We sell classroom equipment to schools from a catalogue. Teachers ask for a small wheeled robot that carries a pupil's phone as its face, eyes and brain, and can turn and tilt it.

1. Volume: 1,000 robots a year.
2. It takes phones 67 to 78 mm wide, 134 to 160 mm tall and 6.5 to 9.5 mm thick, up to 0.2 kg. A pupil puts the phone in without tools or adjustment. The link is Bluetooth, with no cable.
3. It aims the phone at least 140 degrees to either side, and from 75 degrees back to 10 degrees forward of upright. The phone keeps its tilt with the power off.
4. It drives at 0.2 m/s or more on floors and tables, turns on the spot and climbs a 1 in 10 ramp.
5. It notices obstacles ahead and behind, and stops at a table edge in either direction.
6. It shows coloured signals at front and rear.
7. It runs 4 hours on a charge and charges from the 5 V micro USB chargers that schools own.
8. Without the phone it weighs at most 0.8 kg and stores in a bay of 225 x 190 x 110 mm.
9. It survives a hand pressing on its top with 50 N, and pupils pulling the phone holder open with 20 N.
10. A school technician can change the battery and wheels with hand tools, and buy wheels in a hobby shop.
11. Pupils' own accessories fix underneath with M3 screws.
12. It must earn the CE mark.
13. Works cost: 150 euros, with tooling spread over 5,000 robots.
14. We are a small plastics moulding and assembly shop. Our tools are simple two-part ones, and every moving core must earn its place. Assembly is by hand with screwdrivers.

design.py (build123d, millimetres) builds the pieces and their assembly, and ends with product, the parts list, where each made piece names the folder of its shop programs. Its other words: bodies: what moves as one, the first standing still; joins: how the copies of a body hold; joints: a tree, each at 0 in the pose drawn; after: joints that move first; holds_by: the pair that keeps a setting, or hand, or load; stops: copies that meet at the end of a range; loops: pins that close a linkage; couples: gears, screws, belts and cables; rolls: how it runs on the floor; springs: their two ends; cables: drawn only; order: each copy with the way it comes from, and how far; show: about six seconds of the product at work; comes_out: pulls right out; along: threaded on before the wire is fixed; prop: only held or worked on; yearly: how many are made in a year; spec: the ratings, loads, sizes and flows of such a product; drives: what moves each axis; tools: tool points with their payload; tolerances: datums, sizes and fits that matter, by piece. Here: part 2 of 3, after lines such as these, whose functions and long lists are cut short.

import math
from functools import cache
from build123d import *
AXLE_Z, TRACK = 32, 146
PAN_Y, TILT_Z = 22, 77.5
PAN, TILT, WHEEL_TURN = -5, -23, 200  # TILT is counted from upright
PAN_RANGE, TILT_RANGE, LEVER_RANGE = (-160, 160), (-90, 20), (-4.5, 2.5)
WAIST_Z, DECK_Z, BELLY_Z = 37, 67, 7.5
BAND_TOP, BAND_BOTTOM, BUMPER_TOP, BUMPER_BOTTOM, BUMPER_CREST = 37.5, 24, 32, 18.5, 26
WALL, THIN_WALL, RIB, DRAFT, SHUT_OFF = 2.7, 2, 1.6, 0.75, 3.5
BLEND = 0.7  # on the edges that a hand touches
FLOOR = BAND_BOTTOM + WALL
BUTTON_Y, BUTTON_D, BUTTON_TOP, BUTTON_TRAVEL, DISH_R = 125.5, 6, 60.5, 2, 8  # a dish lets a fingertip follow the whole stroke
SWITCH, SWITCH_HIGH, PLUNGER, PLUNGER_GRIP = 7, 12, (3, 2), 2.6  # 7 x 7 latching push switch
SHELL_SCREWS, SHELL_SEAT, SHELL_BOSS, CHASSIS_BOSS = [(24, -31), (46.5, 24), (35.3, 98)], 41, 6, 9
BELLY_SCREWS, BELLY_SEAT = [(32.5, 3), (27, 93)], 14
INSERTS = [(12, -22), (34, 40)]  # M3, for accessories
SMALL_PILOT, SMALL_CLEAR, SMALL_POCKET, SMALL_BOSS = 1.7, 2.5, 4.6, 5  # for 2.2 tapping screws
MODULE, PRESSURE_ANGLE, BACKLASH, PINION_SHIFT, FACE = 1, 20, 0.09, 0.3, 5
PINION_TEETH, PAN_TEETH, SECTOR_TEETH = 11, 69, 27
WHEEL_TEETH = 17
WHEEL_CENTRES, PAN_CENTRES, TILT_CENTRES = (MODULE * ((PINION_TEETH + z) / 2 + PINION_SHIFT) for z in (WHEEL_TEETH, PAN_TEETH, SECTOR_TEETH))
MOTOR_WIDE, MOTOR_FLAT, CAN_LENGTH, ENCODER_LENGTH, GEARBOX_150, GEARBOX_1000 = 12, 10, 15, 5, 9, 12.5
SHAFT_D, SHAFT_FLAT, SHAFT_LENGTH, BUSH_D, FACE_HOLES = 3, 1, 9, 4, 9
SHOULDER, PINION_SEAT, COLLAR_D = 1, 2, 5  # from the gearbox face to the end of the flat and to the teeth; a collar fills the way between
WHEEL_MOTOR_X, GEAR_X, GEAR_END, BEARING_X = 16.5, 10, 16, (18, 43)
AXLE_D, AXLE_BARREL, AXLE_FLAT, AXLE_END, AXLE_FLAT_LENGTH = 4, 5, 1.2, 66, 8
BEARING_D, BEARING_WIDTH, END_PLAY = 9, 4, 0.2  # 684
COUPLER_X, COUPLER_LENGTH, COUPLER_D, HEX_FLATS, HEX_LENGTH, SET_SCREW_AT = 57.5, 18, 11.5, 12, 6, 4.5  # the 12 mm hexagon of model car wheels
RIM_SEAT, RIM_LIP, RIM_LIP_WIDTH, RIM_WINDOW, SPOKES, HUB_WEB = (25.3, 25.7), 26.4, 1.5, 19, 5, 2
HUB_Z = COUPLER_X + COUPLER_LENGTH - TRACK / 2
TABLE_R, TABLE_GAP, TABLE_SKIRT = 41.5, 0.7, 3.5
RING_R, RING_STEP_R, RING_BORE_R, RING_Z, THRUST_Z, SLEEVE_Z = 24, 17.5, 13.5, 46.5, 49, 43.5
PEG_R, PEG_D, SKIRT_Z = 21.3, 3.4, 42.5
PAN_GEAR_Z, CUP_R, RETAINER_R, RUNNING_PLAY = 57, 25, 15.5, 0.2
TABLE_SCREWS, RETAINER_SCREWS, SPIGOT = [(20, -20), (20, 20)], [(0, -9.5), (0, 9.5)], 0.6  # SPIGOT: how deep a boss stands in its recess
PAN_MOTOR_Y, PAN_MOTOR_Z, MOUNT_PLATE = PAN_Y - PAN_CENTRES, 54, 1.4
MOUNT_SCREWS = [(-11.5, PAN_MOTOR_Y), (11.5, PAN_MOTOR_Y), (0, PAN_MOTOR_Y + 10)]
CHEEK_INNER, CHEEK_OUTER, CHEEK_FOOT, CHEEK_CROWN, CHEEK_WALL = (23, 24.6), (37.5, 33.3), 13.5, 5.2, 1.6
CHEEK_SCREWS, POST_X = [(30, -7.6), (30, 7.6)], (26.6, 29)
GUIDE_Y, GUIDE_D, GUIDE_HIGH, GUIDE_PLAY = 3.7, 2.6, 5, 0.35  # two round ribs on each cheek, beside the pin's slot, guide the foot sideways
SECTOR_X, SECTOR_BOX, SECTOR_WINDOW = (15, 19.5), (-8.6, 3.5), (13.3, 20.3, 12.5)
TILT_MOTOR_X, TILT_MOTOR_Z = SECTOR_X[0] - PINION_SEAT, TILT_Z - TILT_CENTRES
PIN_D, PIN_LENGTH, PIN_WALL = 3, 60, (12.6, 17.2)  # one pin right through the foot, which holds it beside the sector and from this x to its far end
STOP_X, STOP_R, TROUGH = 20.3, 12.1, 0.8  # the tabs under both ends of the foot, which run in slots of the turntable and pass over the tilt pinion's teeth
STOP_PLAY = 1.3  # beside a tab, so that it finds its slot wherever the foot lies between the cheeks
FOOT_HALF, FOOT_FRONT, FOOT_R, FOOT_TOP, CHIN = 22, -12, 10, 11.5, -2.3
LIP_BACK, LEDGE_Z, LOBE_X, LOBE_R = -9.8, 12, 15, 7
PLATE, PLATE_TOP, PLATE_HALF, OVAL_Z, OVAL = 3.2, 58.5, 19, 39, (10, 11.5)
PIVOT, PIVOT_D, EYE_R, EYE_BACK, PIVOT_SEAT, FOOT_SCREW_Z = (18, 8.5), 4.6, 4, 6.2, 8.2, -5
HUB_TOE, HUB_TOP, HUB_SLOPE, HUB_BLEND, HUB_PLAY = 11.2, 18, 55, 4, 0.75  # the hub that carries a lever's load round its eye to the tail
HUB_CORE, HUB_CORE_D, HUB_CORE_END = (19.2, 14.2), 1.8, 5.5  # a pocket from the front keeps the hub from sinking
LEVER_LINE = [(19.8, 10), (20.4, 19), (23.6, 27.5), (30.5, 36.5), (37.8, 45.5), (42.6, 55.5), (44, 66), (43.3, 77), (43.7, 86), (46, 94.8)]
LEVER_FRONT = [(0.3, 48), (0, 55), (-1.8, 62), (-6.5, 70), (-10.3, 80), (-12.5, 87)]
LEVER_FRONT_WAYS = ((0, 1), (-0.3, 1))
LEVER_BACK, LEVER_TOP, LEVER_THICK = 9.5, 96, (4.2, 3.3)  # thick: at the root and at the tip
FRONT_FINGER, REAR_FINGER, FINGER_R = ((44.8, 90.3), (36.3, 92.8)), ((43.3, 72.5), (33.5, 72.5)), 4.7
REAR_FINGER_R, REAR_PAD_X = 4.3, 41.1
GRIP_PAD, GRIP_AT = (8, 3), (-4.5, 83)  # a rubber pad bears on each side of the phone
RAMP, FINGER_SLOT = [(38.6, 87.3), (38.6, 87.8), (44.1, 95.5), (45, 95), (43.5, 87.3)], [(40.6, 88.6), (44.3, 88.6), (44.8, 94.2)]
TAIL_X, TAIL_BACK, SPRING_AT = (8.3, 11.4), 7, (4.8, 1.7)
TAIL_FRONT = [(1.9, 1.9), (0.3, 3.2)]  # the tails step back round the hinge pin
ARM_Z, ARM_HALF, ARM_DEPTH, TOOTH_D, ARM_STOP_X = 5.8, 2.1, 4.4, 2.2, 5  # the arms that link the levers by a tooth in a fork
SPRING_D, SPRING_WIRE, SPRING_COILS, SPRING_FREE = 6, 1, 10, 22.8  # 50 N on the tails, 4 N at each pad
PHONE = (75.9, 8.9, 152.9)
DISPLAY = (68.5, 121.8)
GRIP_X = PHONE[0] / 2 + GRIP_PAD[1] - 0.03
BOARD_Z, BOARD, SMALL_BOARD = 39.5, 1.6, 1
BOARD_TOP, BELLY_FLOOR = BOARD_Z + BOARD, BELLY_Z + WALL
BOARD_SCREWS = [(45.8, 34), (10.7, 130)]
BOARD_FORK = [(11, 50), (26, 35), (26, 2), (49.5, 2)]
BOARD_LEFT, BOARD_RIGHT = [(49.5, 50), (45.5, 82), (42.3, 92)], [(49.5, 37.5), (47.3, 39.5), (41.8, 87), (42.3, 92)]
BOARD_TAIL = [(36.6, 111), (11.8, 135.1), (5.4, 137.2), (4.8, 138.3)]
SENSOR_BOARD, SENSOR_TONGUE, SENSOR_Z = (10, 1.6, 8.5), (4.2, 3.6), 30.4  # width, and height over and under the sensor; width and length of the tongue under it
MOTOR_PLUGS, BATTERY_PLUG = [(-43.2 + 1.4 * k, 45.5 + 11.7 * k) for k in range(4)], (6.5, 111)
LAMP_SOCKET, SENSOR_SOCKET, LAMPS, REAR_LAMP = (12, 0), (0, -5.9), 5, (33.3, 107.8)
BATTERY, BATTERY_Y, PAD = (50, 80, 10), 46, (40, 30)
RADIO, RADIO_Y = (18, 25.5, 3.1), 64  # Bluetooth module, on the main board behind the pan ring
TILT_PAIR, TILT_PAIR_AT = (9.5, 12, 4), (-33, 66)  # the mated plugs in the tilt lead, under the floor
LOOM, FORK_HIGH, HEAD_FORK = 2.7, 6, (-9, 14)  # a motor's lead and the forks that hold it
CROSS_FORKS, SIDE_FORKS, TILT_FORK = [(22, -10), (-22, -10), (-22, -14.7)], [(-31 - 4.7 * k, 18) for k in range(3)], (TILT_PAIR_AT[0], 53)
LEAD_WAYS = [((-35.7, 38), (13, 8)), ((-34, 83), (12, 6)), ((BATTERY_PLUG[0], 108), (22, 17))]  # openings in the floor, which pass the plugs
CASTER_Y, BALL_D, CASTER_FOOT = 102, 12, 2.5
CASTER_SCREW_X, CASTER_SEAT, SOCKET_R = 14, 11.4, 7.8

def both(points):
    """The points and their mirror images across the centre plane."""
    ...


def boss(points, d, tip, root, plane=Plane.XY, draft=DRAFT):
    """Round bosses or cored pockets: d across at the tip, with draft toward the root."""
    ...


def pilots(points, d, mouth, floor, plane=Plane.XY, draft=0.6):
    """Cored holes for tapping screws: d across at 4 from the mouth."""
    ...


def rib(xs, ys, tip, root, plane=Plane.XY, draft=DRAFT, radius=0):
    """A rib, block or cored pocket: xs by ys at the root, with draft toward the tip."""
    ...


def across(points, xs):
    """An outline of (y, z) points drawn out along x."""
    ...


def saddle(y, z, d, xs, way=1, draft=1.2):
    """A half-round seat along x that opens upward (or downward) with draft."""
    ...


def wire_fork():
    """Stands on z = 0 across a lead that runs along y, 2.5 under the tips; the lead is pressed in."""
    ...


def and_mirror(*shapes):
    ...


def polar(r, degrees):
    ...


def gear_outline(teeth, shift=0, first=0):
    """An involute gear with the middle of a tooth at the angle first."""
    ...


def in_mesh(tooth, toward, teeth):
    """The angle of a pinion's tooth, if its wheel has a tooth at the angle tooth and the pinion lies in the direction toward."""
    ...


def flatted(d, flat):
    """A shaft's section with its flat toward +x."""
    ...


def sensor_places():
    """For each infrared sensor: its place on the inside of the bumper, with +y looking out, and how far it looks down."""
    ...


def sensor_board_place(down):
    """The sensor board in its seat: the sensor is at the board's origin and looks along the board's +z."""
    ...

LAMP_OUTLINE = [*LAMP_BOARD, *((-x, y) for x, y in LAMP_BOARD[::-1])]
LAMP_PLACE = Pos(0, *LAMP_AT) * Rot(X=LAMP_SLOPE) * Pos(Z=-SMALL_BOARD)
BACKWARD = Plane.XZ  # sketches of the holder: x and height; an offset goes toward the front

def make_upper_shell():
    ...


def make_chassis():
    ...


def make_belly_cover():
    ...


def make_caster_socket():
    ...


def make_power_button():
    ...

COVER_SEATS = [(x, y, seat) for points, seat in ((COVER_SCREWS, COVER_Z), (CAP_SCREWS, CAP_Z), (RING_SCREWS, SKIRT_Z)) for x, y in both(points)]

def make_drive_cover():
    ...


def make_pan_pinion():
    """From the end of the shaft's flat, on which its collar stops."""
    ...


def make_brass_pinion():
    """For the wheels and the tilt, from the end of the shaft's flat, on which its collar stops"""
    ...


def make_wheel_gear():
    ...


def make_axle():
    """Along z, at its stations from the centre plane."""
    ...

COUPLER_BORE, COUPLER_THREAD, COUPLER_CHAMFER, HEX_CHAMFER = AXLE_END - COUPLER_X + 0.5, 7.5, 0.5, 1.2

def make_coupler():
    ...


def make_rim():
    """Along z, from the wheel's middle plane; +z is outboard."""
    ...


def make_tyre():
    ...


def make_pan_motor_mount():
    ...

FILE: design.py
def motor_bulkhead(xs, reach, root):
    """A wall across the pan gear's cup, as high as the tilt motor beside it and as the web at its ends."""
    top, low, shoulder = TILT_MOTOR_Z + MOTOR_WIDE / 2 - 0.2, PAN_GEAR_Z + THIN_WALL, MOTOR_FLAT / 2 + 2.5
    side = [(reach + 1, root - 1), (reach + 1, low - 0.5), (reach - 1.5, low - 0.5), (shoulder, top)]
    return rib(xs, (-reach, reach), top + 1, root, draft=0.6) & across([*side, *((-y, z) for y, z in side[::-1])], (xs[0] - 1, xs[1] + 1))


@cache
def make_pan_gear():
    """Gear ring, hub and the tilt motor's seat, about the pan axis."""
    hub, foot, floor, web, rim = RING_BORE_R - 0.15, SLEEVE_Z - RUNNING_PLAY, THRUST_Z + THIN_WALL, PAN_GEAR_Z + THIN_WALL, MODULE * PAN_TEETH / 2 - 3.3
    half, gearbox_end, seat = MOTOR_FLAT / 2 + 0.02, TILT_MOTOR_X - GEARBOX_1000 - 0.1, TILT_MOTOR_Z - MOTOR_WIDE / 2
    lug = 180 - PAN_RANGE[1] - 7
    with BuildPart() as seats:
        # the motor lies on edge, each end plate of its gearbox snug in a bulkhead; a rib in front and the rear bulkhead's round seat hold it endwise
        add(motor_bulkhead((TILT_MOTOR_X - THIN_WALL - 0.2, TILT_MOTOR_X + 0.05), math.sqrt((CUP_R - 1) ** 2 - (TILT_MOTOR_X - 1) ** 2), floor - 0.5))
        add(motor_bulkhead((gearbox_end - RIB, gearbox_end + 1.3), CUP_R - 1, THRUST_Z))
        add(rib((TILT_MOTOR_X - 1, TILT_MOTOR_X + RIB), (-half - THIN_WALL, half + THIN_WALL), TILT_MOTOR_Z + 3, floor - 0.5))
        add(rib((gearbox_end, TILT_MOTOR_X + 0.05), (-half, half), seat, DECK_Z, draft=0), mode=Mode.SUBTRACT)
        add(saddle(0, TILT_MOTOR_Z, COLLAR_D + 0.6, (TILT_MOTOR_X, TILT_MOTOR_X + RIB + 1)), mode=Mode.SUBTRACT)
        add(saddle(0, TILT_MOTOR_Z, MOTOR_WIDE + 0.1, (gearbox_end - RIB - 1, gearbox_end + 0.5)) & rib((-9, 9), (-half, half), DECK_Z, THRUST_Z, draft=0), mode=Mode.SUBTRACT)
        add(rib((-14, -14 + RIB), (-half - THIN_WALL, half + THIN_WALL), seat, floor - 0.5))
        add(Pos(*HEAD_FORK, floor) * Rot(Z=90) * wire_fork())
    with BuildPart() as gear:
        extrude(Pos(Z=PAN_GEAR_Z) * gear_outline(PAN_TEETH), amount=FACE, dir=(0, 0, 1))
        add(boss([(0, 0)], 2 * rim, web, PAN_GEAR_Z + FACE + 1), mode=Mode.SUBTRACT)
        with BuildSketch(Plane.XZ):
            Polygon((0, foot), (hub - 0.45, foot), (hub - 0.05, foot + 0.4), (hub + 0.02, THRUST_Z), (CUP_R, THRUST_Z), (CUP_R + 0.15, PAN_GEAR_Z), (0, PAN_GEAR_Z), align=None)
        revolve()
        add(boss([(0, 0)], 2 * (CUP_R - THIN_WALL), floor, web + 1), mode=Mode.SUBTRACT)
        for end in (foot - 1, floor + 1):
            add(boss([(0, 0)], 2 * (hub - THIN_WALL), THRUST_Z, end), mode=Mode.SUBTRACT)
        add(boss(RETAINER_SCREWS, SMALL_BOSS, foot, THRUST_Z))
        with BuildSketch(Plane.XY.offset(THRUST_Z)):  # the lug that meets the ring's peg
            with BuildLine():
                for r in (PEG_R - 1, PEG_R + 1.5):
                    CenterArc((0, 0), r, -90 - lug, 2 * lug)
                for way in (1, -1):
                    Line(polar(PEG_R - 1, -90 + way * lug), polar(PEG_R + 1.5, -90 + way * lug))
            make_face()
        extrude(amount=THRUST_Z - RING_Z - 0.4, dir=(0, 0, -1))
        add(seats.part)
        add(boss(both(TABLE_SCREWS), SMALL_BOSS + 0.1, web - SPIGOT, web + 0.1, draft=15), mode=Mode.SUBTRACT)
        with Locations(*both(TABLE_SCREWS)):
            Hole(SMALL_CLEAR / 2)
        add(pilots(RETAINER_SCREWS, SMALL_PILOT, foot, THRUST_Z - 0.3), mode=Mode.SUBTRACT)
    return gear.part


@cache
def make_pan_retainer():
    with BuildPart() as retainer:
        with BuildSketch():
            Circle(RETAINER_R)
            SlotOverall(20, 11, mode=Mode.SUBTRACT)  # way of the tilt lead
            with Locations(*RETAINER_SCREWS):
                Circle(SMALL_CLEAR / 2, mode=Mode.SUBTRACT)
        extrude(amount=-THIN_WALL)
    return retainer.part


def cheek(wall=0):
    """The left cheek's body, or the room inside it."""
    low, top, r = DECK_Z - (3 if wall else 1), TILT_Z + CHEEK_CROWN, CHEEK_CROWN - wall
    at = lambda sizes, z: sizes[0] + (sizes[1] - sizes[0]) * (z - DECK_Z) / (top - DECK_Z)
    lean = math.degrees(math.acos(CHEEK_CROWN / math.hypot(CHEEK_FOOT, TILT_Z - DECK_Z)) - math.atan2(TILT_Z - DECK_Z, CHEEK_FOOT))
    y, z = polar(r, lean)
    foot = y + (TILT_Z + z - low) * math.tan(math.radians(lean))
    with BuildPart() as body:
        with BuildSketch(Plane.YZ):
            with BuildLine():
                CenterArc((0, TILT_Z), r, lean, 180 - 2 * lean)
                Polyline((y, TILT_Z + z), (foot, low), (-foot, low), (-y, TILT_Z + z))
            make_face()
        extrude(amount=TABLE_R, dir=(1, 0, 0))
        with Locations((0, 0, low)):
            Cone(at(CHEEK_OUTER, low) - wall, at(CHEEK_OUTER, top + 1) - wall, top + 1 - low, rotation=(0, 0, 180), align=(Align.CENTER, Align.CENTER, Align.MIN), mode=Mode.INTERSECT)
        if not wall:
            fillet([e for e in body.edges() if e.geom_type == GeomType.BSPLINE], 1.2)
        with BuildSketch(Plane.XZ):
            Polygon((-1, low - 1), (at(CHEEK_INNER, low - 1) + 1.4 * wall, low - 1), (at(CHEEK_INNER, top + 1) + 1.4 * wall, top + 1), (-1, top + 1), align=None)
        extrude(amount=TABLE_R, both=True, mode=Mode.SUBTRACT)
    return body.part


def pin_slot():
    """Open below, so that the cheek goes on over the pin."""
    return saddle(0, TILT_Z, PIN_D + 0.2, (FOOT_HALF - 1, POST_X[0] + 1), way=-1, draft=SHUT_OFF)


@cache
def make_cheek():
    """A cap over the hinge post, which keeps the pin down in its saddle; the same piece on both sides."""
    with BuildPart() as bosses:
        add(boss(CHEEK_SCREWS, SMALL_BOSS - 0.4, DECK_Z - SPIGOT, TILT_Z))
        add(cheek(CHEEK_WALL / 2), mode=Mode.INTERSECT)
    with BuildPart() as cap:
        add(cheek())
        split(bisect_by=Plane.XY.offset(DECK_Z))
        add(boss([(FOOT_HALF + GUIDE_PLAY + GUIDE_D / 2, y) for y in (GUIDE_Y, -GUIDE_Y)], GUIDE_D, DECK_Z + GUIDE_HIGH, DECK_Z))
        add([cheek(CHEEK_WALL), pin_slot()], mode=Mode.SUBTRACT)
        add(bosses.part)
        add(pilots(CHEEK_SCREWS, SMALL_PILOT, DECK_Z - SPIGOT, DECK_Z + 5.2), mode=Mode.SUBTRACT)
    return cap.part


def hinge_post():
    """The saddle in which the left end of the hinge pin turns, and a buttress whose horn stands behind that end."""
    top, end = TILT_Z + 0.8, PIN_LENGTH / 2 + 0.15
    with BuildPart() as post:
        add(rib(POST_X, (-5, 5), top, DECK_Z - 0.5) & across([(-4.6, DECK_Z - 1), (4.6, DECK_Z - 1), (3.3, top), (-3.3, top)], (0, TABLE_R)))
        add(rib((POST_X[1] - 1, end + 1.9), (-1, 1), top, DECK_Z - 0.5))
        add(saddle(0, TILT_Z + 0.05, PIN_D + 0.2, (POST_X[0] - 1, end), draft=SHUT_OFF), mode=Mode.SUBTRACT)
    return post.part


def stop_slot():
    """The way of the left stop tab through the turntable: its rear end is the tilt's forward stop. A shallow trough runs on ahead of it."""
    floor, underside, ahead = DECK_Z - TROUGH, DECK_Z - THIN_WALL - 0.1, -math.sqrt((STOP_R + 0.4) ** 2 - (TILT_Z - DECK_Z) ** 2)
    end = lambda z: (TILT_Z - z) * math.tan(math.radians(TILT_RANGE[1]))
    return across([(-SECTOR_WINDOW[2], floor), (ahead, floor), (ahead, underside), (end(underside), underside), (end(DECK_Z + 1), DECK_Z + 1), (-SECTOR_WINDOW[2], DECK_Z + 1)],
                  (STOP_X - STOP_PLAY, FOOT_HALF + STOP_PLAY))


@cache
def make_turntable():
    underside, web = DECK_Z - THIN_WALL, PAN_GEAR_Z + THIN_WALL
    with BuildPart() as table:
        with BuildSketch(Plane.XZ):
            Polygon((0, underside), (TABLE_R - 1.9, underside), (TABLE_R - 1.8, DECK_Z - TABLE_SKIRT), (TABLE_R, DECK_Z - TABLE_SKIRT), (TABLE_R - 0.05, DECK_Z - 0.4), (TABLE_R - 0.45, DECK_Z), (0, DECK_Z), align=None)
        revolve()
        add(and_mirror(hinge_post(), rib((POST_X[0] - 0.6, POST_X[1] + 1), (-RIB / 2, RIB / 2), web, underside + 0.5)))  # under each post a prop stands on the pan gear
        add(boss(both(TABLE_SCREWS), SMALL_BOSS, web - SPIGOT, underside + 0.5))
        for x in (TILT_MOTOR_X - 1, TILT_MOTOR_X - GEARBOX_1000 + 0.5):  # pads that keep the end plates of the tilt gearbox down
            add(rib((x - 1, x + 1), (-4.5, 4.5), TILT_MOTOR_Z + MOTOR_WIDE / 2, underside + 0.5))
        add(rib((-12, 12), (FOOT_TOP - 4, FOOT_TOP - 0.5), TILT_Z - FOOT_R, DECK_Z - 0.5))  # the folded holder lies on this pad, the zero of the tilt
        with BuildSketch(Plane.XY.offset(DECK_Z)):
            with Locations((sum(SECTOR_WINDOW[:2]) / 2, 0)):
                Rectangle(SECTOR_WINDOW[1] - SECTOR_WINDOW[0], 2 * SECTOR_WINDOW[2])
        extrude(amount=-THIN_WALL, mode=Mode.SUBTRACT)
        add(and_mirror(stop_slot()), mode=Mode.SUBTRACT)
        add(boss(both(CHEEK_SCREWS), SMALL_BOSS - 0.3, DECK_Z - SPIGOT - 0.05, DECK_Z + 0.1, draft=15), mode=Mode.SUBTRACT)
        with Locations(*((x, y, DECK_Z) for x, y in both(CHEEK_SCREWS))):
            Hole(SMALL_CLEAR / 2, THIN_WALL)
        add(pilots(both(TABLE_SCREWS), SMALL_PILOT, web - SPIGOT, underside + 0.5), mode=Mode.SUBTRACT)
    return table.part


# ---- Holder
@cache
def make_tilt_sector():
    """In the holder's (y, z) plane, which is this piece's (x, y). Its straight top edge bears under both halves of the foot."""
    front, top = SECTOR_BOX
    with BuildPart() as sector:
        with BuildSketch():
            add(gear_outline(SECTOR_TEETH, first=-90 + 180 / SECTOR_TEETH))
            with Locations((front, top)):
                Rectangle(30, 30, align=(Align.MIN, Align.MAX), mode=Mode.INTERSECT)
            Circle(PIN_D / 2 - 0.015, mode=Mode.SUBTRACT)  # pressed on the hinge pin
        extrude(amount=SECTOR_X[1] - SECTOR_X[0], dir=(0, 0, 1))
        add(boss([(0, 0)], PIN_D - 0.1, 0.3, -0.1, draft=40), mode=Mode.SUBTRACT)
        with BuildSketch(Plane.XY) as pocket:  # cored from the inner side
            Circle(FOOT_R)
            with Locations((front + THIN_WALL, top - THIN_WALL)):
                Rectangle(30, 30, align=(Align.MIN, Align.MAX), mode=Mode.INTERSECT)
            Circle(PIN_D / 2 + THIN_WALL, mode=Mode.SUBTRACT)
        extrude(amount=2.3, mode=Mode.SUBTRACT)
    return sector.part


def sector_slot(tip, root):
    """The room for the sector in either half of the foot."""
    play = 0.15 + abs(tip - root) * math.tan(math.radians(DRAFT))
    return rib((SECTOR_X[0] - play, SECTOR_X[1] + play), (-2 * FOOT_R, SECTOR_BOX[1] + play - 0.15), tip, root, BACKWARD)


def hinge_bores():
    """The halves of the foot close on the hinge pin. The thin end wall beyond the sector only covers it, and stays clear."""
    with BuildPart() as bores:
        for d, start, end in ((PIN_D, -FOOT_HALF - 1, SECTOR_X[0] + 1), (PIN_D + 0.4, SECTOR_X[0] + 1, FOOT_HALF + 1)):
            with BuildSketch(Plane.YZ.offset(start)):
                Circle(d / 2)
            extrude(amount=end - start)
    return bores.part


def pin_walls(tip, root):
    """The walls of either half of the foot that hold the hinge pin."""
    return [rib((PIN_WALL[0], SECTOR_X[0] + 1), (-FOOT_R, PIN_D / 2 + 1), tip, root, BACKWARD), rib((-FOOT_HALF, -PIN_WALL[1]), (-2.8, SECTOR_BOX[1] + 0.6), tip, root, BACKWARD)]


def swung(x, z, degrees):
    """Where a point of the left lever lies when the lever has opened so far."""
    return tuple(Vector(PIVOT) + (Vector(x, z) - Vector(PIVOT)).rotate(Axis.Z, -degrees))[:2]


def arm_window():
    """The window that the left lever's arm works in: its sill stops the closing, its lintel the opening."""
    (shut, wide), xs = LEVER_RANGE, (ARM_STOP_X - 2, ARM_STOP_X + 2)
    with BuildPart() as window:
        with BuildSketch(BACKWARD.offset(-LEVER_FRONT[0][0])):
            Polygon(*(swung(x, ARM_Z - ARM_HALF, shut) for x in xs), *(swung(x, ARM_Z + ARM_HALF, wide) for x in xs[::-1]), align=None)
        extrude(amount=ARM_DEPTH + 0.6, taper=0.6)
    return window.part


def chin_body():
    """The front half of the foot, with the lip that the lobes are cut from."""
    with BuildPart() as body:
        add(rib((-FOOT_HALF, FOOT_HALF), (-2 * FOOT_R, 3 * FOOT_R), -FOOT_FRONT, 0, BACKWARD))
        with BuildSketch(Plane.YZ):
            with BuildLine():
                chin = polar(FOOT_R, -132)
                Polyline((0, -FOOT_R), (0, FOOT_TOP), (LIP_BACK, LEDGE_Z), (LIP_BACK, LOBE_R + LEDGE_Z), (FOOT_FRONT, LOBE_R + LEDGE_Z), (FOOT_FRONT, CHIN), chin)
                RadiusArc(chin, (0, -FOOT_R), -FOOT_R - 0.5)
            make_face()
        extrude(amount=FOOT_HALF + 1, both=True, mode=Mode.INTERSECT)
    return body.part


@cache
def make_holder_front():
    """The ledge with its two lobes, and the front half of the foot with the levers' pivots and stops."""
    depth, inner, pivot_end = -FOOT_FRONT, FOOT_HALF - THIN_WALL, -EYE_BACK - 0.3 - SPIGOT
    with BuildPart() as front:
        add(chin_body())
        with BuildSketch(BACKWARD.offset(-LIP_BACK)):
            with Locations((0, LEDGE_Z)):
                Rectangle(3 * FOOT_HALF, 2 * LOBE_R + 2, align=(Align.CENTER, Align.MIN))
            with Locations(*both([(LOBE_X - 0.2, FOOT_TOP)])):
                Circle(LOBE_R, mode=Mode.SUBTRACT)
        extrude(amount=3, mode=Mode.SUBTRACT)
        fillet(front.faces().sort_by(Axis.Y)[0].edges(), BLEND)
        add(and_mirror(rib((STOP_X, FOOT_HALF), (-STOP_R - 1, 0), FOOT_R, 0, BACKWARD) & across([(0, -FOOT_R + 1), (-5.5, -7.5), (-1.5, -STOP_R + 0.1), (0, -STOP_R)], (0, 2 * FOOT_HALF))))
        with BuildPart(mode=Mode.PRIVATE) as room:
            add(rib((-inner, inner), (-2 * FOOT_R, FOOT_TOP - THIN_WALL + 0.2), depth - THIN_WALL, 0, BACKWARD))
            add(across([(1, -8.2), (-3.2, -7.4), (FOOT_FRONT + THIN_WALL, CHIN + 0.9), (FOOT_FRONT + THIN_WALL, FOOT_R), (1, FOOT_R)], (-inner, inner)), mode=Mode.INTERSECT)
            add(and_mirror(rib((PIVOT[0] - 2.8, FOOT_HALF), (SECTOR_BOX[1] - 0.2, FOOT_TOP), 0, depth, BACKWARD)), mode=Mode.SUBTRACT)
            add(pin_walls(0, depth), mode=Mode.SUBTRACT)
            add(boss([(0, FOOT_SCREW_Z)], SMALL_BOSS, 0, depth, BACKWARD), mode=Mode.SUBTRACT)
            add(and_mirror(rib((ARM_STOP_X - 1, ARM_STOP_X + 1), (-FOOT_R, FOOT_TOP), 0, depth, BACKWARD) - arm_window()), mode=Mode.SUBTRACT)
        add(room.part, mode=Mode.SUBTRACT)
        add(sector_slot(-SECTOR_BOX[0] + 0.2, 0), mode=Mode.SUBTRACT)
        add(hinge_bores(), mode=Mode.SUBTRACT)
        add(boss(both([PIVOT]), PIVOT_D - 0.1, pivot_end, 0, BACKWARD, draft=0.6))
        add(boss(both([PIVOT]), SMALL_CLEAR - 0.2, 0, pivot_end, BACKWARD, draft=0.6), mode=Mode.SUBTRACT)
        for points, deep in ((both([PIVOT]), depth - THIN_WALL), ([(0, FOOT_SCREW_Z)], 5.5)):
            add(pilots(points, SMALL_PILOT, 0, deep, BACKWARD), mode=Mode.SUBTRACT)
    return front.part


def barrel(wall=0):
    """The back half of the foot, or the room inside it."""
    r, top = FOOT_R - wall, FOOT_TOP - wall
    with BuildPart() as body:
        add(rib((-FOOT_HALF + wall, FOOT_HALF - wall), (-2 * FOOT_R, top), -FOOT_R, 0, BACKWARD))
        with BuildSketch(Plane.YZ):
            with BuildLine():
                RadiusArc((0, -r), (r, -0.5), -r)
                Polyline((r, -0.5), (r, top + 1), (0, top + 1), (0, -r))
            make_face()
        extrude(amount=FOOT_HALF + 1, both=True, mode=Mode.INTERSECT)
    return body.part


LEVER_GAP = (PIVOT[0] - EYE_R - 0.9, PIVOT[1] - EYE_R - 0.4)  # the corner of the foot that is open for a lever: beyond this x and over this z


def hub_flank(z, clear=0):
    """The point at height z on the sloping side of the left lever's hub, or so far clear of that side."""
    slope = math.radians(HUB_SLOPE)
    return HUB_TOE + (z - ARM_Z - ARM_HALF) / math.tan(slope) - clear / math.sin(slope), z


def lever_corner():
    """The open corner of the foot; the top wall is bevelled underneath to clear the lever's hub."""
    low, top = LEVER_GAP[1] - 0.2, FOOT_TOP + 1
    under_wall, over_wall = (hub_flank(z, HUB_PLAY) for z in (FOOT_TOP - THIN_WALL - 0.5, FOOT_TOP + 0.3))
    return drawn_back([(under_wall[0], low), (FOOT_HALF + 1, low), (FOOT_HALF + 1, top), (over_wall[0], top), over_wall, under_wall], -EYE_BACK - 0.3, 0, draft=SHUT_OFF)


@cache
def make_holder_back():
    """The ring-shaped back plate, and the back half of the foot, which takes the ends of the levers' pivots."""
    seat = EYE_BACK + 0.3
    with BuildPart() as plate:
        with BuildSketch(BACKWARD):
            with BuildLine():
                edge = [(LEVER_GAP[0] - 0.2, FOOT_TOP - 0.5), (10.8, 16), (12.5, 22.5), (17, 31), (PLATE_HALF, OVAL_Z + 1), (13.5, PLATE_TOP - 5.3), (0, PLATE_TOP)]
                Spline(*edge, *((-x, z) for x, z in edge[-2::-1]))
                Line(edge[0], (-edge[0][0], edge[0][1]))
            make_face()
            with Locations((0, OVAL_Z)):
                Ellipse(*OVAL, mode=Mode.SUBTRACT)
        extrude(amount=PLATE, dir=(0, 1, 0))
        fillet([e for e in plate.faces().sort_by(Axis.Y)[-1].edges() if e.geom_type != GeomType.LINE], 1)
    with BuildPart() as back:
        add(barrel())
        add(barrel(THIN_WALL), mode=Mode.SUBTRACT)
        add(plate.part)
        # corners: a thick pad for each screw, open in front of it for the lever's eye
        add(and_mirror(rib((LEVER_GAP[0] + 1, FOOT_HALF - 1), (SECTOR_BOX[1] - 0.2, FOOT_TOP - 1), -seat, -FOOT_R + 1, BACKWARD)))
        add([wall & barrel(1) for wall in pin_walls(0, -FOOT_R)])
        add(and_mirror(lever_corner()), mode=Mode.SUBTRACT)
        add(boss([(0, FOOT_SCREW_Z)], SMALL_POCKET + 2, 0, -FOOT_R, BACKWARD) & barrel(1))
        add(sector_slot(-FOOT_R - 1, 0), mode=Mode.SUBTRACT)
        add(hinge_bores(), mode=Mode.SUBTRACT)
        add(boss(both([PIVOT]), PIVOT_D - 0.05, -seat - SPIGOT, -seat + 0.1, BACKWARD, draft=10), mode=Mode.SUBTRACT)
        for points, floor in ((both([PIVOT]), PIVOT_SEAT), ([(0, FOOT_SCREW_Z)], THIN_WALL)):
            add(boss(points, SMALL_POCKET, -floor, -FOOT_R - 1, BACKWARD), mode=Mode.SUBTRACT)
            with BuildSketch(BACKWARD):
                with Locations(*points):
                    Circle(SMALL_CLEAR / 2 - 0.05)
            extrude(amount=-FOOT_R, mode=Mode.SUBTRACT)
    return back.part


def lever_side():
    """The lever's outline seen from the side, right across it."""
    low, (front, _) = -FOOT_R, LEVER_FRONT[-1]
    with BuildPart() as side:
        with BuildSketch(Plane.YZ):
            with BuildLine():
                Spline(*LEVER_FRONT, tangents=LEVER_FRONT_WAYS)
                Polyline(LEVER_FRONT[-1], (front, LEVER_TOP + 3), (front + 5, LEVER_TOP + 3))
                Spline((front + 5, LEVER_TOP + 3), (-1, LEVER_TOP - 0.5), (6.3, LEVER_TOP - 7), (LEVER_BACK - 0.6, 76), (LEVER_BACK, 55), tangents=((1, -0.5), (0, -1)))
                Polyline((LEVER_BACK, 55), (LEVER_BACK, FOOT_TOP + 1.2), (EYE_BACK, FOOT_TOP + 1), (EYE_BACK, LEVER_GAP[1]), (TAIL_BACK, LEVER_GAP[1] - 0.3), (TAIL_BACK, low),
                         (TAIL_FRONT[0][0], low), *TAIL_FRONT, LEVER_FRONT[0])
            make_face()
        extrude(amount=60, dir=(1, 0, 0))
    return side.part


def finger(line, r, tip, root):
    """A round-ended finger from line[0] on the paddle to line[1], with draft from its root plane."""
    with BuildPart() as body:
        with BuildSketch(BACKWARD.offset(root)):
            (x0, z0), (x1, z1) = line
            with Locations(Pos(x1, z1) * Rot(Z=math.degrees(math.atan2(z0 - z1, x0 - x1)))):
                Circle(r)
                Rectangle(math.dist(*line), 2 * r, align=(Align.MIN, Align.CENTER))
        extrude(amount=tip - root, taper=DRAFT)
    return body.part


def drawn_back(points, tip, root, radius=0, draft=DRAFT):
    """An outline of (x, z) points drawn out from the offset root toward tip, with draft."""
    with BuildPart() as prism:
        with BuildSketch(BACKWARD.offset(root)) as outline:
            Polygon(*points, align=None)
            if radius:
                fillet(outline.vertices(), radius)
        extrude(amount=abs(tip - root), dir=(0, math.copysign(1, root - tip), 0), taper=draft)
    return prism.part


@cache
def lever_body():
    """The left lever without its arm."""
    front, seat, spring_z, lip, toe = -LEVER_FRONT[-1][0], GRIP_X, SPRING_AT[1], SPRING_D / 2 + 0.15, hub_flank(ARM_Z + ARM_HALF)
    path = Edge.make_spline([Vector(x, z) for x, z in LEVER_LINE], parameters=list(range(len(LEVER_LINE))))
    with BuildPart() as lever:
        for level in (front + 0.5, -LEVER_BACK - 0.5):
            half = lambda t: (LEVER_THICK[0] + (LEVER_THICK[1] - LEVER_THICK[0]) * t) / 2 + (level + LEVER_BACK) * math.tan(math.radians(DRAFT))
            with BuildSketch(BACKWARD.offset(level)):
                with BuildLine():
                    steps = [k / 18 for k in range(19)]
                    flanks = [[path @ t + (path % t).cross(Vector(0, 0, way)) * half(t) for t in steps] for way in (1, -1)]
                    for flank in flanks:
                        Spline(*flank)
                    for end in (0, -1):
                        Line(flanks[0][end], flanks[1][end])
                make_face()
        loft(ruled=True)
        with BuildSketch(BACKWARD) as root:  # eye, hub and tail; two lips seat the spring
            with Locations(PIVOT):
                Circle(EYE_R)
            Polygon((TAIL_X[0] - 1.2, spring_z - lip - 1.1), (TAIL_X[1], spring_z - lip - 1.1), (TAIL_X[1], LEVER_GAP[1]), (PIVOT[0], PIVOT[1] - EYE_R), LEVER_LINE[0], hub_flank(HUB_TOP),
                    toe, (TAIL_X[0] - 1.2, ARM_Z + ARM_HALF), (TAIL_X[0] - 1.2, spring_z + lip), (TAIL_X[0], spring_z + lip), (TAIL_X[0], spring_z - lip),
                    (TAIL_X[0] - 1.2, spring_z - lip), align=None)
            fillet(root.vertices().sort_by_distance(toe)[0], HUB_BLEND)
        extrude(amount=-TAIL_BACK - 1, taper=0.6)
        # behind the front finger a ramp leads the phone's corner in, and shields the edge of the pad on the land below it; both fingers are cored by a slot
        add(finger(FRONT_FINGER, FINGER_R, -LIP_BACK, front))
        add(drawn_back(RAMP, 2.5, -LIP_BACK))
        add(rib((seat - (front + GRIP_AT[0]) * math.tan(math.radians(DRAFT)), seat + 2.5), (GRIP_AT[1] - GRIP_PAD[0] / 2 - 0.3, RAMP[0][1] + 0.5), 0, front, BACKWARD))
        add(finger(REAR_FINGER, REAR_FINGER_R, -LEVER_BACK, -0.1))
        with BuildSketch(Plane.XY.offset(REAR_FINGER[0][1])):  # the rear finger thins toward its tip
            Polygon((REAR_FINGER[1][0] - FINGER_R, PLATE - 0.6), (REAR_FINGER[1][0] + 1, PLATE), (REAR_FINGER[0][0] - 1.5, LEVER_BACK - 0.8), (REAR_FINGER[0][0] - 1.5, 12), (REAR_FINGER[1][0] - FINGER_R, 12), align=None)
        extrude(amount=FINGER_R, both=True, mode=Mode.SUBTRACT)
        x, z, flare = *REAR_FINGER[0], (front + 0.1) * math.tan(math.radians(SHUT_OFF))  # a pad that gives the core its draft
        flanks = [(0.1, z - REAR_FINGER_R), (0.1, z + REAR_FINGER_R), (-front, z + REAR_FINGER_R + flare), (-front, z - REAR_FINGER_R - flare)]
        add(rib((REAR_PAD_X, x), (0, LEVER_TOP), front, -0.1, BACKWARD) & across(flanks, (0, 60)))
        add(lever_side(), mode=Mode.INTERSECT)
        add(drawn_back(FINGER_SLOT, 4, front + 0.5, radius=0.7), mode=Mode.SUBTRACT)
        base, tip = (Vector(point) for point in REAR_FINGER)
        add(finger([tuple(base + (tip - base) * share)[:2] for share in (0.22, 0.55)], 1.7, -1.5, -LEVER_BACK - 0.5), mode=Mode.SUBTRACT)
        add(boss([PIVOT], PIVOT_D + 0.25, 0, -EYE_BACK - 0.1, BACKWARD, draft=0.6), mode=Mode.SUBTRACT)
        add(boss([HUB_CORE], HUB_CORE_D, -HUB_CORE_END, 0, BACKWARD), mode=Mode.SUBTRACT)
    return lever.part


def lever_arm(fork):
    """From the tail to the middle of the foot, where one lever's round tooth lies in the other's fork, so that both open alike."""
    slot, neck = TOOTH_D / 2 + 0.05, TOOTH_D / 2 - 0.35
    half = [(3.6, ARM_HALF), (3, slot + 1.35), (-1.2, slot + 1.35), (-1.2, slot), (2, slot)] if fork else [(3.6, ARM_HALF), (2.2, neck), (0, neck)]
    half = [(TAIL_X[1] - 0.1, ARM_HALF), *half]
    with BuildPart() as arm:
        with BuildSketch(BACKWARD.offset(-LEVER_FRONT[0][0])):
            with Locations((0, ARM_Z)):
                Polygon(*half, *((x, -z) for x, z in half[::-1]), align=None)
                if not fork:
                    Circle(TOOTH_D / 2)
        extrude(amount=ARM_DEPTH, taper=0.6)
    return arm.part


@cache
def make_left_lever():
    with BuildPart() as lever:
        add([lever_body(), lever_arm(fork=False)])
    return lever.part


@cache
def make_right_lever():
    with BuildPart() as lever:
        add([mirror(shape, Plane.YZ, mode=Mode.PRIVATE) for shape in (lever_body(), lever_arm(fork=True))])
    return lever.part


SPRING_FITTED = 2 * TAIL_X[0]


def make_clamp_spring():
    with BuildPart() as spring:
        with BuildSketch():
            Circle(SPRING_D / 2)
            Circle(SPRING_D / 2 - SPRING_WIRE, mode=Mode.SUBTRACT)
        extrude(amount=SPRING_FITTED)
    return spring.part


# ---- Boards, bare
BOARD_OUTLINE = [*BOARD_FORK, *BOARD_LEFT, *BOARD_TAIL, *((-x, y) for x, y in [*BOARD_FORK, *BOARD_RIGHT, *BOARD_TAIL][::-1])]
BOARD_NOTCH, BOARD_HOLE = CHASSIS_BOSS + 1.6, 2.7


@cache
def make_main_board():
    with BuildPart() as board:
        with BuildSketch():
            Polygon(*BOARD_OUTLINE, align=None)
            with Locations(*both([(x + BOARD_NOTCH / 2, y) for x, y in SHELL_SCREWS[1:]])):
                SlotCenterToCenter(BOARD_NOTCH, BOARD_NOTCH, mode=Mode.SUBTRACT)
            with Locations(*both(BOARD_SCREWS)):
                Circle(BOARD_HOLE / 2, mode=Mode.SUBTRACT)
        extrude(amount=BOARD, dir=(0, 0, 1))
    return board.part


def make_lamp_board():
    with BuildPart() as board:
        with BuildSketch():
            Polygon(*LAMP_OUTLINE, align=None)
        extrude(amount=SMALL_BOARD)
    return board.part

def make_sensor_board():
    (wide, above, below), (tongue, shoulder) = SENSOR_BOARD, SENSOR_TONGUE
    half = [(wide / 2, -below), (wide / 2, -shoulder), (tongue / 2, -shoulder), (tongue / 2, above)]
    with BuildPart() as board:
        with BuildSketch() as outline:
            Polygon(*half, *((-x, y) for x, y in half[::-1]), align=None)
            fillet(outline.vertices().filter_by(lambda v: abs(v.X) < tongue and abs(v.Y + shoulder) < 0.1), 0.5)
        extrude(amount=SMALL_BOARD)
    return board.part


# ---- Bought parts
def make_gearmotor(gearbox):
    """Gearbox, motor and encoder; the shaft is along +z from the face at z = 0, the plug looks toward -y."""
    end = -gearbox - CAN_LENGTH
    with BuildPart() as motor:
        for z in (0, -gearbox / 2 + 0.4, -gearbox + 1):  # the gearbox's three plates
            with BuildSketch(Plane.XY.offset(z)):
                RectangleRounded(MOTOR_WIDE, MOTOR_FLAT, 0.5)
            extrude(amount=-2 if z == 0 else -1)
        with BuildSketch():
            with Locations((4.7, 3.7), (-4.7, -3.7)):
                Circle(1)
            Circle(3.4)
        extrude(amount=-gearbox)
        with BuildSketch(Plane.XY.offset(-gearbox)):
            Circle(MOTOR_WIDE / 2)
            Rectangle(MOTOR_WIDE, MOTOR_FLAT, mode=Mode.INTERSECT)
        extrude(amount=-CAN_LENGTH)
        with BuildSketch(Plane.XY.offset(end)):  # encoder board and magnet disc
            Rectangle(MOTOR_WIDE - 1, MOTOR_FLAT)
        extrude(amount=-1)
        with BuildSketch(Plane.XY.offset(end)):
            Circle(3.8)
        extrude(amount=-ENCODER_LENGTH)
        with Locations((0, -MOTOR_FLAT / 2 - 1, end + 0.7)):  # six-pin socket, 1.5 mm pitch
            Box(10, 4, 3.4)
        Cylinder(BUSH_D / 2, 0.7, align=(Align.CENTER, Align.CENTER, Align.MIN))
        with Locations((0, 0, 0.7)):
            Hole(SHAFT_D / 2 + 0.02, 4)
        with Locations(*both([(FACE_HOLES / 2, 0)])):
            Hole(0.8, 2.2)
    return motor.part


def make_motor_shaft():
    with BuildPart() as shaft:
        with BuildSketch(Plane.XY.offset(-3)):
            Circle(SHAFT_D / 2)
        extrude(amount=3 + SHOULDER)
        extrude(flatted(SHAFT_D, SHAFT_FLAT), amount=SHAFT_LENGTH)
    return shaft.part


def make_ring(bore, d, length, recess=0):
    with BuildPart() as ring:
        with BuildSketch():
            Circle(d / 2)
            if bore:
                Circle(bore / 2, mode=Mode.SUBTRACT)
        extrude(amount=length)
        if recess:
            with Locations((0, 0, 0), (0, 0, length)):
                Cylinder(recess / 2, 0.6, mode=Mode.SUBTRACT)
    return ring.part


def make_pan_screw(d, length, head, high, point=0):
    """A pan head screw with a cross recess; a tapping screw has a point."""
    with BuildPart() as screw:
        with BuildSketch(Plane.XZ):
            tip = [(0.1 * d, -length), (d / 2, -length + 0.8 * d)] if point else [(0.39 * d, -length), (d / 2, -length + 0.12 * d)]
            Polygon((0, -length), *tip, (d / 2, 0), (head / 2, 0), (head / 2, 0.55 * high), (0.32 * head, high), (0, high), align=None)
        revolve()
        with BuildSketch(Plane.XY.offset(high)):
            Rectangle(0.5 * head, 0.12 * head)
            Rectangle(0.12 * head, 0.5 * head)
        extrude(amount=-0.5 * high, mode=Mode.SUBTRACT)
    return screw.part


def make_set_screw(d, length):
    with BuildPart() as screw:
        Cylinder(d / 2, length, align=(Align.CENTER, Align.CENTER, Align.MAX))
        chamfer(screw.edges().sort_by(Axis.Z)[0], 0.12 * d)
        with BuildSketch():
            RegularPolygon(d / 4, 6, major_radius=False)
        extrude(amount=-1.5, mode=Mode.SUBTRACT)
    return screw.part


def make_hinge_pin():
    with BuildPart() as pin:
        Cylinder(PIN_D / 2, PIN_LENGTH, align=(Align.CENTER, Align.CENTER, Align.MIN))
        chamfer(pin.edges().filter_by(GeomType.CIRCLE), 0.3)
    return pin.part


def make_grip_pad():
    with BuildPart() as pad:
        Cone(0.42 * GRIP_PAD[0], GRIP_PAD[0] / 2, GRIP_PAD[1], align=(Align.CENTER, Align.CENTER, Align.MAX))
    return pad.part


def make_ball():
    with BuildPart() as ball:
        Sphere(BALL_D / 2)
    return ball.part


def make_block(wide, long, high, radius=0):
    with BuildPart() as block:
        Box(wide, long, high, align=(Align.CENTER, Align.CENTER, Align.MIN))
        if radius:
            fillet(block.edges().filter_by(Axis.Y), radius)
    return block.part


def make_switch_body():
    with BuildPart() as body:
        Box(SWITCH, SWITCH, SWITCH, align=(Align.CENTER, Align.CENTER, Align.MIN))
        with BuildSketch(Plane.XY.offset(SWITCH)):
            Rectangle(*(size + 0.1 for size in PLUNGER))
        extrude(amount=SWITCH_HIGH - SWITCH - PLUNGER_LENGTH - BUTTON_TRAVEL, mode=Mode.SUBTRACT)
    return body.part


def make_phone():
    """Stands on its lower edge, with its back on y = 0."""
    wide, thick, high = PHONE
    with BuildPart() as phone:
        with BuildSketch(BACKWARD) as outline:
            with BuildLine():
                ThreePointArc((-wide / 2, 1.5), (0, 0), (wide / 2, 1.5))
                Line((wide / 2, 1.5), (wide / 2, high - 2.5))
                ThreePointArc((wide / 2, high - 2.5), (0, high), (-wide / 2, high - 2.5))
                Line((-wide / 2, high - 2.5), (-wide / 2, 1.5))
            make_face()
            fillet(outline.vertices(), 4.5)
        extrude(amount=thick, dir=(0, -1, 0))
        fillet(phone.faces().sort_by(Axis.Y)[-1].edges(), 3)
        chamfer(phone.faces().sort_by(Axis.Y)[0].edges(), 0.6)
        with BuildSketch(BACKWARD.offset(thick)):  # display, earpiece and front camera
            with Locations((0, high / 2 - 0.5)):
                Rectangle(*DISPLAY)
            with Locations((0, high - 7.5)):
                SlotOverall(18, 2)
            with Locations((-24, high - 8)):
                Circle(1.4)
        extrude(amount=-0.6, mode=Mode.SUBTRACT)
        with BuildSketch(BACKWARD):  # rear camera
            with Locations((0, high - 18)):
                SlotOverall(22, 11, rotation=90)
        extrude(amount=0.4, mode=Mode.SUBTRACT)
    return phone.part


# ---- Places
LEFT, RIGHT = (Pos(Z=AXLE_Z) * Rot(Y=angle) for angle in (90, -90))  # +z runs outward along the axle
LEFT_WHEEL, RIGHT_WHEEL = (side * Rot(Z=WHEEL_TURN) for side in (LEFT, RIGHT))
LEFT_MOTOR, RIGHT_MOTOR = (side * Pos(0, -WHEEL_CENTRES, WHEEL_MOTOR_X) * Rot(X=180) for side in (LEFT, RIGHT))
WHEEL_PINION = Rot(Z=-in_mesh(WHEEL_TURN, -90, WHEEL_TEETH))
PAN_MOTOR, PAN_PINION = Pos(0, PAN_MOTOR_Y, PAN_MOTOR_Z), Rot(Z=in_mesh(PAN, -90, PAN_TEETH))
TABLE = Pos(0, PAN_Y) * Rot(Z=PAN)
ALONG_X, FLIP = Plane.YZ.location, Rot(X=180)
TILT_MOTOR, TILT_PINION = TABLE * Pos(TILT_MOTOR_X, 0, TILT_MOTOR_Z) * ALONG_X, Rot(Z=in_mesh(TILT - 90 + 180 / SECTOR_TEETH, -90, SECTOR_TEETH))
HOLDER = TABLE * Pos(Z=TILT_Z) * Rot(X=TILT)
PHONE_PLACE = HOLDER * Pos(0, -0.02, LEDGE_Z - 0.06)
SET_SCREW, PLUNGER_LENGTH = 4, SWITCH_HIGH - SWITCH + 1
TILT_JOIN = Pos(*TILT_PAIR_AT, BAND_BOTTOM - TILT_PAIR[2])

if __name__ == "__main__":
    pan_pinion, wheel_gear, axle, coupler, rim, tyre = make_pan_pinion(), make_wheel_gear(), make_axle(), make_coupler(), make_rim(), make_tyre()
    gearmotor, tilt_gearmotor, shaft, brass_pinion = make_gearmotor(GEARBOX_150), make_gearmotor(GEARBOX_1000), make_motor_shaft(), make_brass_pinion()
    tilt_plug, cheek_cap, grip_pad = make_block(*TILT_PAIR, radius=0.6), make_cheek(), make_grip_pad()
    inner_ring, outer_ring = make_ring(AXLE_D, 5.6, BEARING_WIDTH), make_ring(5.65, BEARING_D, BEARING_WIDTH, recess=7.6)
    big_screw, small_screw, pivot_screw = make_pan_screw(2.9, 9.5, 5.5, 2.4, True), make_pan_screw(2.2, 6.5, 4.2, 1.8, True), make_pan_screw(2.2, 16, 4.2, 1.8, True)
    wheel_screw, motor_screw, set_screw = make_pan_screw(4, 8, 8, 3.1), make_pan_screw(1.6, 3, 3.2, 1.3), make_set_screw(3, SET_SCREW)
    upper_shell, chassis, belly_cover, drive_cover, caster_socket = make_upper_shell(), make_chassis(), make_belly_cover(), make_drive_cover(), make_caster_socket()
    mount, pan_gear, retainer, turntable, sector = make_pan_motor_mount(), make_pan_gear(), make_pan_retainer(), make_turntable(), make_tilt_sector()
    holder_front, holder_back, left_lever, right_lever, spring = make_holder_front(), make_holder_back(), make_left_lever(), make_right_lever(), make_clamp_spring()
    main_board, lamp_board, sensor_board, button = make_main_board(), make_lamp_board(), make_sensor_board(), make_power_button()
    battery, pad, switch, plunger = make_block(*BATTERY, radius=2), make_block(*PAD, BAND_BOTTOM - BELLY_FLOOR - BATTERY[2]), make_switch_body(), make_block(*PLUNGER, PLUNGER_LENGTH)
    pin, ball, insert, phone, display, radio = make_hinge_pin(), make_ball(), make_ring(3, 4, -4), make_phone(), make_block(*DISPLAY, 0.6), make_block(*RADIO)
    assembly = Compound(children=[
        Location() * chassis,  # Chassis-1
        Location() * upper_shell,  # Upper shell-1
        Location() * belly_cover,  # Belly cover-1
        Location() * drive_cover,  # Drive cover-1
        *[Pos(x, y, SHELL_SEAT - WALL) * FLIP * big_screw for x, y in both(SHELL_SCREWS)],  # Shell screw
        *[Pos(x, y, BELLY_SEAT - THIN_WALL) * FLIP * big_screw for x, y in both(BELLY_SCREWS)],  # Belly screw
        *[Pos(x, y, seat + THIN_WALL) * small_screw for x, y, seat in COVER_SEATS],  # Cover screw
        *[Pos(x, y, BELLY_Z) * FLIP * insert for x, y in both(INSERTS)],  # Accessory insert
        Pos(0, CASTER_Y, BALL_D / 2) * ball,  # Caster ball-1
        Pos(0, CASTER_Y) * caster_socket,  # Caster socket-1
        *[Pos(x, y, CASTER_SEAT - THIN_WALL) * FLIP * small_screw for x, y in both([(CASTER_SCREW_X, CASTER_Y)])],  # Caster screw
        Pos(0, BATTERY_Y, BELLY_FLOOR) * battery,  # Battery-1
        Pos(0, BATTERY_Y + 18, BELLY_FLOOR + BATTERY[2]) * pad,  # Battery pad-1
        TILT_JOIN * tilt_plug,  # Tilt plug-1
        Pos(Z=BOARD_Z) * main_board,  # Main board-1
        *[Pos(x, y, BOARD_TOP) * small_screw for x, y in both(BOARD_SCREWS)],  # Board screw
        LAMP_PLACE * lamp_board,  # Lamp board-1
        *[place * sensor_board_place(down) * sensor_board for place, down in sensor_places()],  # Infrared sensor board
        Pos(0, BUTTON_Y, BOARD_TOP) * switch,  # Power switch-1
        Pos(0, BUTTON_Y, BOARD_TOP + SWITCH_HIGH - PLUNGER_LENGTH) * plunger,  # Switch plunger-1
        Pos(0, BUTTON_Y, BUTTON_TOP) * button,  # Power button-1
        Pos(0, RADIO_Y, BOARD_TOP) * radio,  # Bluetooth module-1
        *[place * Rot(Z=turn) * gearmotor for place, turn in ((LEFT_MOTOR, 90), (RIGHT_MOTOR, -90))],  # Wheel gearmotor
        *[place * WHEEL_PINION * shaft for place in (LEFT_MOTOR, RIGHT_MOTOR)],  # Wheel motor shaft
        *[place * WHEEL_PINION * Pos(Z=SHOULDER) * brass_pinion for place in (LEFT_MOTOR, RIGHT_MOTOR)],  # Wheel pinion
        *[wheel * axle for wheel in (LEFT_WHEEL, RIGHT_WHEEL)],  # Axle
        *[wheel * Pos(Z=GEAR_X) * wheel_gear for wheel in (LEFT_WHEEL, RIGHT_WHEEL)],  # Wheel gear
        *[side * Pos(Z=x) * inner_ring for side in (LEFT, RIGHT) for x in BEARING_X],  # Bearing inner ring
        *[side * Pos(Z=x) * outer_ring for side in (LEFT, RIGHT) for x in BEARING_X],  # Bearing outer ring
        *[wheel * Pos(Z=COUPLER_X) * coupler for wheel in (LEFT_WHEEL, RIGHT_WHEEL)],  # Coupler
        *[wheel * Pos(AXLE_FLAT + SET_SCREW, 0, COUPLER_X + SET_SCREW_AT) * Rot(Y=90) * set_screw for wheel in (LEFT_WHEEL, RIGHT_WHEEL)],  # Set screw, thread lock
        *[wheel * Pos(Z=TRACK / 2) * rim for wheel in (LEFT_WHEEL, RIGHT_WHEEL)],  # Rim
        *[wheel * Pos(Z=TRACK / 2) * tyre for wheel in (LEFT_WHEEL, RIGHT_WHEEL)],  # Tyre
        *[wheel * Pos(Z=TRACK / 2 + HUB_Z + HUB_WEB) * wheel_screw for wheel in (LEFT_WHEEL, RIGHT_WHEEL)],  # Wheel screw, nylon patch
        Pos(0, PAN_MOTOR_Y) * mount,  # Pan motor mount-1
        *[Pos(x, y, RING_Z + RIB) * small_screw for x, y in MOUNT_SCREWS],  # Mount screw
        PAN_MOTOR * gearmotor,  # Pan gearmotor-1
        PAN_MOTOR * PAN_PINION * shaft,  # Pan motor shaft-1
        *[PAN_MOTOR * Pos(x, y, MOUNT_PLATE) * motor_screw for x, y in both([(FACE_HOLES / 2, 0)])],  # Motor screw, nylon patch
        PAN_MOTOR * PAN_PINION * Pos(Z=SHOULDER) * pan_pinion,  # Pan pinion-1
        TABLE * pan_gear,  # Pan gear-1
        TABLE * Pos(Z=SLEEVE_Z - RUNNING_PLAY) * retainer,  # Pan retainer-1
        *[TABLE * Pos(x, y, SLEEVE_Z - RUNNING_PLAY - THIN_WALL) * FLIP * small_screw for x, y in RETAINER_SCREWS],  # Retainer screw
        TABLE * turntable,  # Turntable-1
        *[TABLE * Pos(x, y, PAN_GEAR_Z) * FLIP * small_screw for x, y in both(TABLE_SCREWS)],  # Turntable screw
        *[TABLE * Rot(Z=turn) * cheek_cap for turn in (0, 180)],  # Cheek
        *[TABLE * Pos(x, y, DECK_Z - THIN_WALL) * FLIP * small_screw for x, y in both(CHEEK_SCREWS)],  # Cheek screw
        TILT_MOTOR * Rot(Z=90) * tilt_gearmotor,  # Tilt gearmotor-1
        TILT_MOTOR * TILT_PINION * shaft,  # Tilt motor shaft-1
        TILT_MOTOR * TILT_PINION * Pos(Z=SHOULDER) * brass_pinion,  # Tilt pinion-1
        HOLDER * Pos(X=SECTOR_X[0]) * ALONG_X * sector,  # Tilt sector-1
        HOLDER * Pos(X=-PIN_LENGTH / 2) * ALONG_X * pin,  # Hinge pin-1
        HOLDER * holder_front,  # Holder front-1
        HOLDER * holder_back,  # Holder back-1
        HOLDER * left_lever,  # Left lever-1
        HOLDER * right_lever,  # Right lever-1
        *[HOLDER * Pos(x * GRIP_X, *GRIP_AT) * Rot(Z=-x * DRAFT) * Rot(Y=90 * x) * grip_pad for x in (1, -1)],  # Grip pad
        HOLDER * Pos(-TAIL_X[0], *SPRING_AT) * ALONG_X * spring,  # Clamp spring-1
        *[HOLDER * Pos(x, PIVOT_SEAT, z) * Rot(X=-90) * pivot_screw for x, z in both([PIVOT])],  # Pivot screw
        HOLDER * Pos(0, THIN_WALL, FOOT_SCREW_Z) * Rot(X=-90) * small_screw,  # Foot screw-1
        PHONE_PLACE * phone,  # Phone-1
        PHONE_PLACE * Pos(0, 0.6 - PHONE[1], PHONE[2] / 2 - 0.5) * Rot(X=90) * display,  # Phone display-1
    ])


# ---- The product
def at(place, x=0, y=0, z=0):
    return [round(v, 3) for v in (place * Pos(x, y, z)).position]


def way(place, x=0, y=0, z=0):
    return [round(v, 5) for v in (place * Pos(x, y, z)).position - place.position]


def copies(name, *numbers):
    return [f"{name}-{k}" for k in numbers]


def put(names, toward, travel):
    return {"put": [names] if isinstance(names, str) else names, "from": toward, "travel": travel}


def lead(d, finish, *points):
    """A cable through points of the base, or (body, point); each point takes its direction from its neighbours."""
    stations = [p if isinstance(p[0], str) else ("base", p) for p in points]
    spots = [Vector(*p) for _, p in stations]
    turns = [((spots[k + 1] - spots[k]).normalized() if k + 1 < len(spots) else Vector()) + ((spots[k] - spots[k - 1]).normalized() if k else Vector()) for k in range(len(spots))]
    return {"d": d, "finish": finish, "through": [[body, [round(v, 2) for v in spot], [round(v, 3) for v in turn.normalized()]] for (body, _), spot, turn in zip(stations, spots, turns)]}


def loom(cores, *points):
    """Three cores, each (d, finish), side by side along one way."""
    middle, side = lead(0, None, *points)["through"], Vector(1, 0.3, 0.2)
    ways = [[] for _ in cores]
    for body, spot, heading in middle:
        side = (side - Vector(heading) * side.dot(Vector(heading))).normalized()
        for k, (way_of_core, (d, _)) in enumerate(zip(ways, cores)):
            way_of_core.append([body, [round(v, 2) for v in Vector(spot) + side.rotate(Axis((0, 0, 0), heading), 120 * k) * (0.58 * d)], heading])
    return [{"d": d, "finish": finish, "through": through} for (d, finish), through in zip(cores, ways)]


def sensor_lead(k, plug, forward, *between):
    place, down = sensor_places()[k]
    back = place * sensor_board_place(down)
    return lead(0.3, "white plastic", (*plug, BOARD_TOP + 0.6), (plug[0], plug[1] + 4 * forward, BOARD_TOP + 0.8), *between, at(back, 0, 0.5, -3), at(back, 0, SENSOR_SOCKET[1] + 2, -1))


def plug_end(place, size, end):
    """The last two points of a lead that runs into one end of a mated pair of plugs."""
    return [at(place, 0, end * (size[1] / 2 + ahead), size[2] / 2) for ahead in (4, 0)]


MOTOR_CORES = [(0.9, "red plastic"), (0.9, "black plastic"), (1.2, "purple plastic")]
BATTERY_CORES = [(2, "red plastic"), (2, "black plastic"), (1, "yellow plastic")]  # 18 AWG, and the thermistor's wire
FORK_Z = BAND_BOTTOM - FORK_HIGH + 2.5


def motor_lead(k, *from_motor):
    """From the motor to the top of the floor, then up past the board's edge and over in an arch into the plug."""
    (x, y), (dx, dy) = MOTOR_PLUGS[k], (-2.8, -2.6)
    arch = [(x + dx * (1 + across), y + dy * (1 + across), BOARD_TOP + 3 + math.hypot(dx, dy) * up) for across, up in (polar(1, angle) for angle in range(0, 181, 45))]
    return loom(MOTOR_CORES, *from_motor, (x + 2 * dx, y + 2 * dy, BOARD_Z - 2), *arch, (x, y, BOARD_TOP + 1))


def in_fork(fork, dx, dy):
    """Two points of a lead under the floor, one each side of a fork."""
    return [(fork[0] + side * dx, fork[1] + side * dy, FORK_Z) for side in (-2, 2)]


def side_run(k):
    """Beside the battery and clear of the pan's opening: through one of the forks there, and up through the floor."""
    x, y = SIDE_FORKS[k][0], LEAD_WAYS[0][0][1]
    return [*in_fork(SIDE_FORKS[k], 0, 1), (x, y - 9, FORK_Z), (x, y - 2.5, FORK_Z + 1.5), (x, y + 0.5, FLOOR - 0.5)]


def wheel_drive(side, k, outward):
    """The groups of one wheel drive: its axle, its motor and the two together."""
    out, inward = [outward, 0, 0], [-outward, 0, 0]
    bearing = lambda n: [f"Bearing inner ring-{n}", f"Bearing outer ring-{n}"]
    return [{"group": f"{side} axle", "steps": [{"put": [f"Axle-{k}"]}, put(bearing(2 * k - 1), inward, 16), put(bearing(2 * k), out, 26), put(f"Wheel gear-{k}", inward, 10)]},
            {"group": f"{side} motor", "steps": [{"put": [f"Wheel gearmotor-{k}", f"Wheel motor shaft-{k}"]}, put(f"Wheel pinion-{k}", inward, 10)]},
            {"group": f"{side} drive", "steps": [{"put": [f"@{side} axle"]}, put(f"@{side} motor", [0, -1, 0], 10)]}, put(f"@{side} drive", UP, 40)]


UP, DOWN = [0, 0, 1], [0, 0, -1]
BACK, HINGE = way(HOLDER, y=1), way(TABLE, x=1)
BLUE, WHITE = "#0b72c0 plastic", "#f4f2ee plastic"
SIDES = (("left", 1, 1, LEFT_WHEEL), ("right", 2, -1, RIGHT_WHEEL))
MOTOR_150 = "DC gear motor N20 150:1, 7 V, 0.10 N m rated, 115 rpm, suppressed, with six-pole magnetic encoder"
MOTOR_1000 = "DC gear motor N20 1000:1, 7 V, 0.44 N m at most, 16 rpm, suppressed, with six-pole magnetic encoder"
MOTOR_RATED, MOTOR_PEAK, MOTOR_SPEED, MESH = 0.10, 0.22, 690, 0.9  # N m and degrees a second at the 150:1 gearbox; efficiency of a spur stage
WHEEL = "model car wheel 65 x 26 with its tyre, for a 12 mm hexagon"
COUPLER_THREADS = [{"male": False, "d": 4, "pitch": 0.7, "from": [0, 0, COUPLER_LENGTH], "to": [0, 0, COUPLER_LENGTH - COUPLER_THREAD]},
                   {"male": False, "d": 3, "pitch": 0.5, "from": [COUPLER_D / 2, 0, SET_SCREW_AT], "to": [AXLE_D / 2, 0, SET_SCREW_AT]}]
FACE_THREADS = [{"male": False, "d": 1.6, "pitch": 0.35, "from": [x, 0, 0], "to": [x, 0, -2.2]} for x in (FACE_HOLES / 2, -FACE_HOLES / 2)]
WHEEL_PLUG = (WHEEL_MOTOR_X + GEARBOX_150 + CAN_LENGTH - 0.7, -WHEEL_CENTRES, AXLE_Z - MOTOR_FLAT / 2 - 2)
SENSOR_COUNT = len(sensor_places())


def geared(joint, by, ratio):
    return {"joint": joint, "by": by, "rated": round(MOTOR_RATED * ratio * MESH, 2), "peak": round(MOTOR_PEAK * ratio * MESH, 2), "speed": round(MOTOR_SPEED / ratio)}


product = {
    "name": "A smartphone-carrying educational wheeled robot",
    "yearly": 1000,  # an estimate
    "pieces": {
        "Chassis": {"folder": "chassis", "material": "ABS", "finish": BLUE},
        "Upper shell": {"folder": "upper_shell", "material": "ABS", "finish": WHITE},
        "Belly cover": {"folder": "belly_cover", "material": "ABS", "finish": WHITE},
        "Drive cover": {"folder": "drive_cover", "material": "ABS", "finish": BLUE},
        "Caster socket": {"folder": "caster_socket", "material": "acetal (POM)", "finish": "black plastic"},
        "Power button": {"folder": "power_button", "material": "ABS", "finish": BLUE},
        "Pan pinion": {"folder": "pan_pinion", "material": "PA6-GF30", "finish": BLUE},
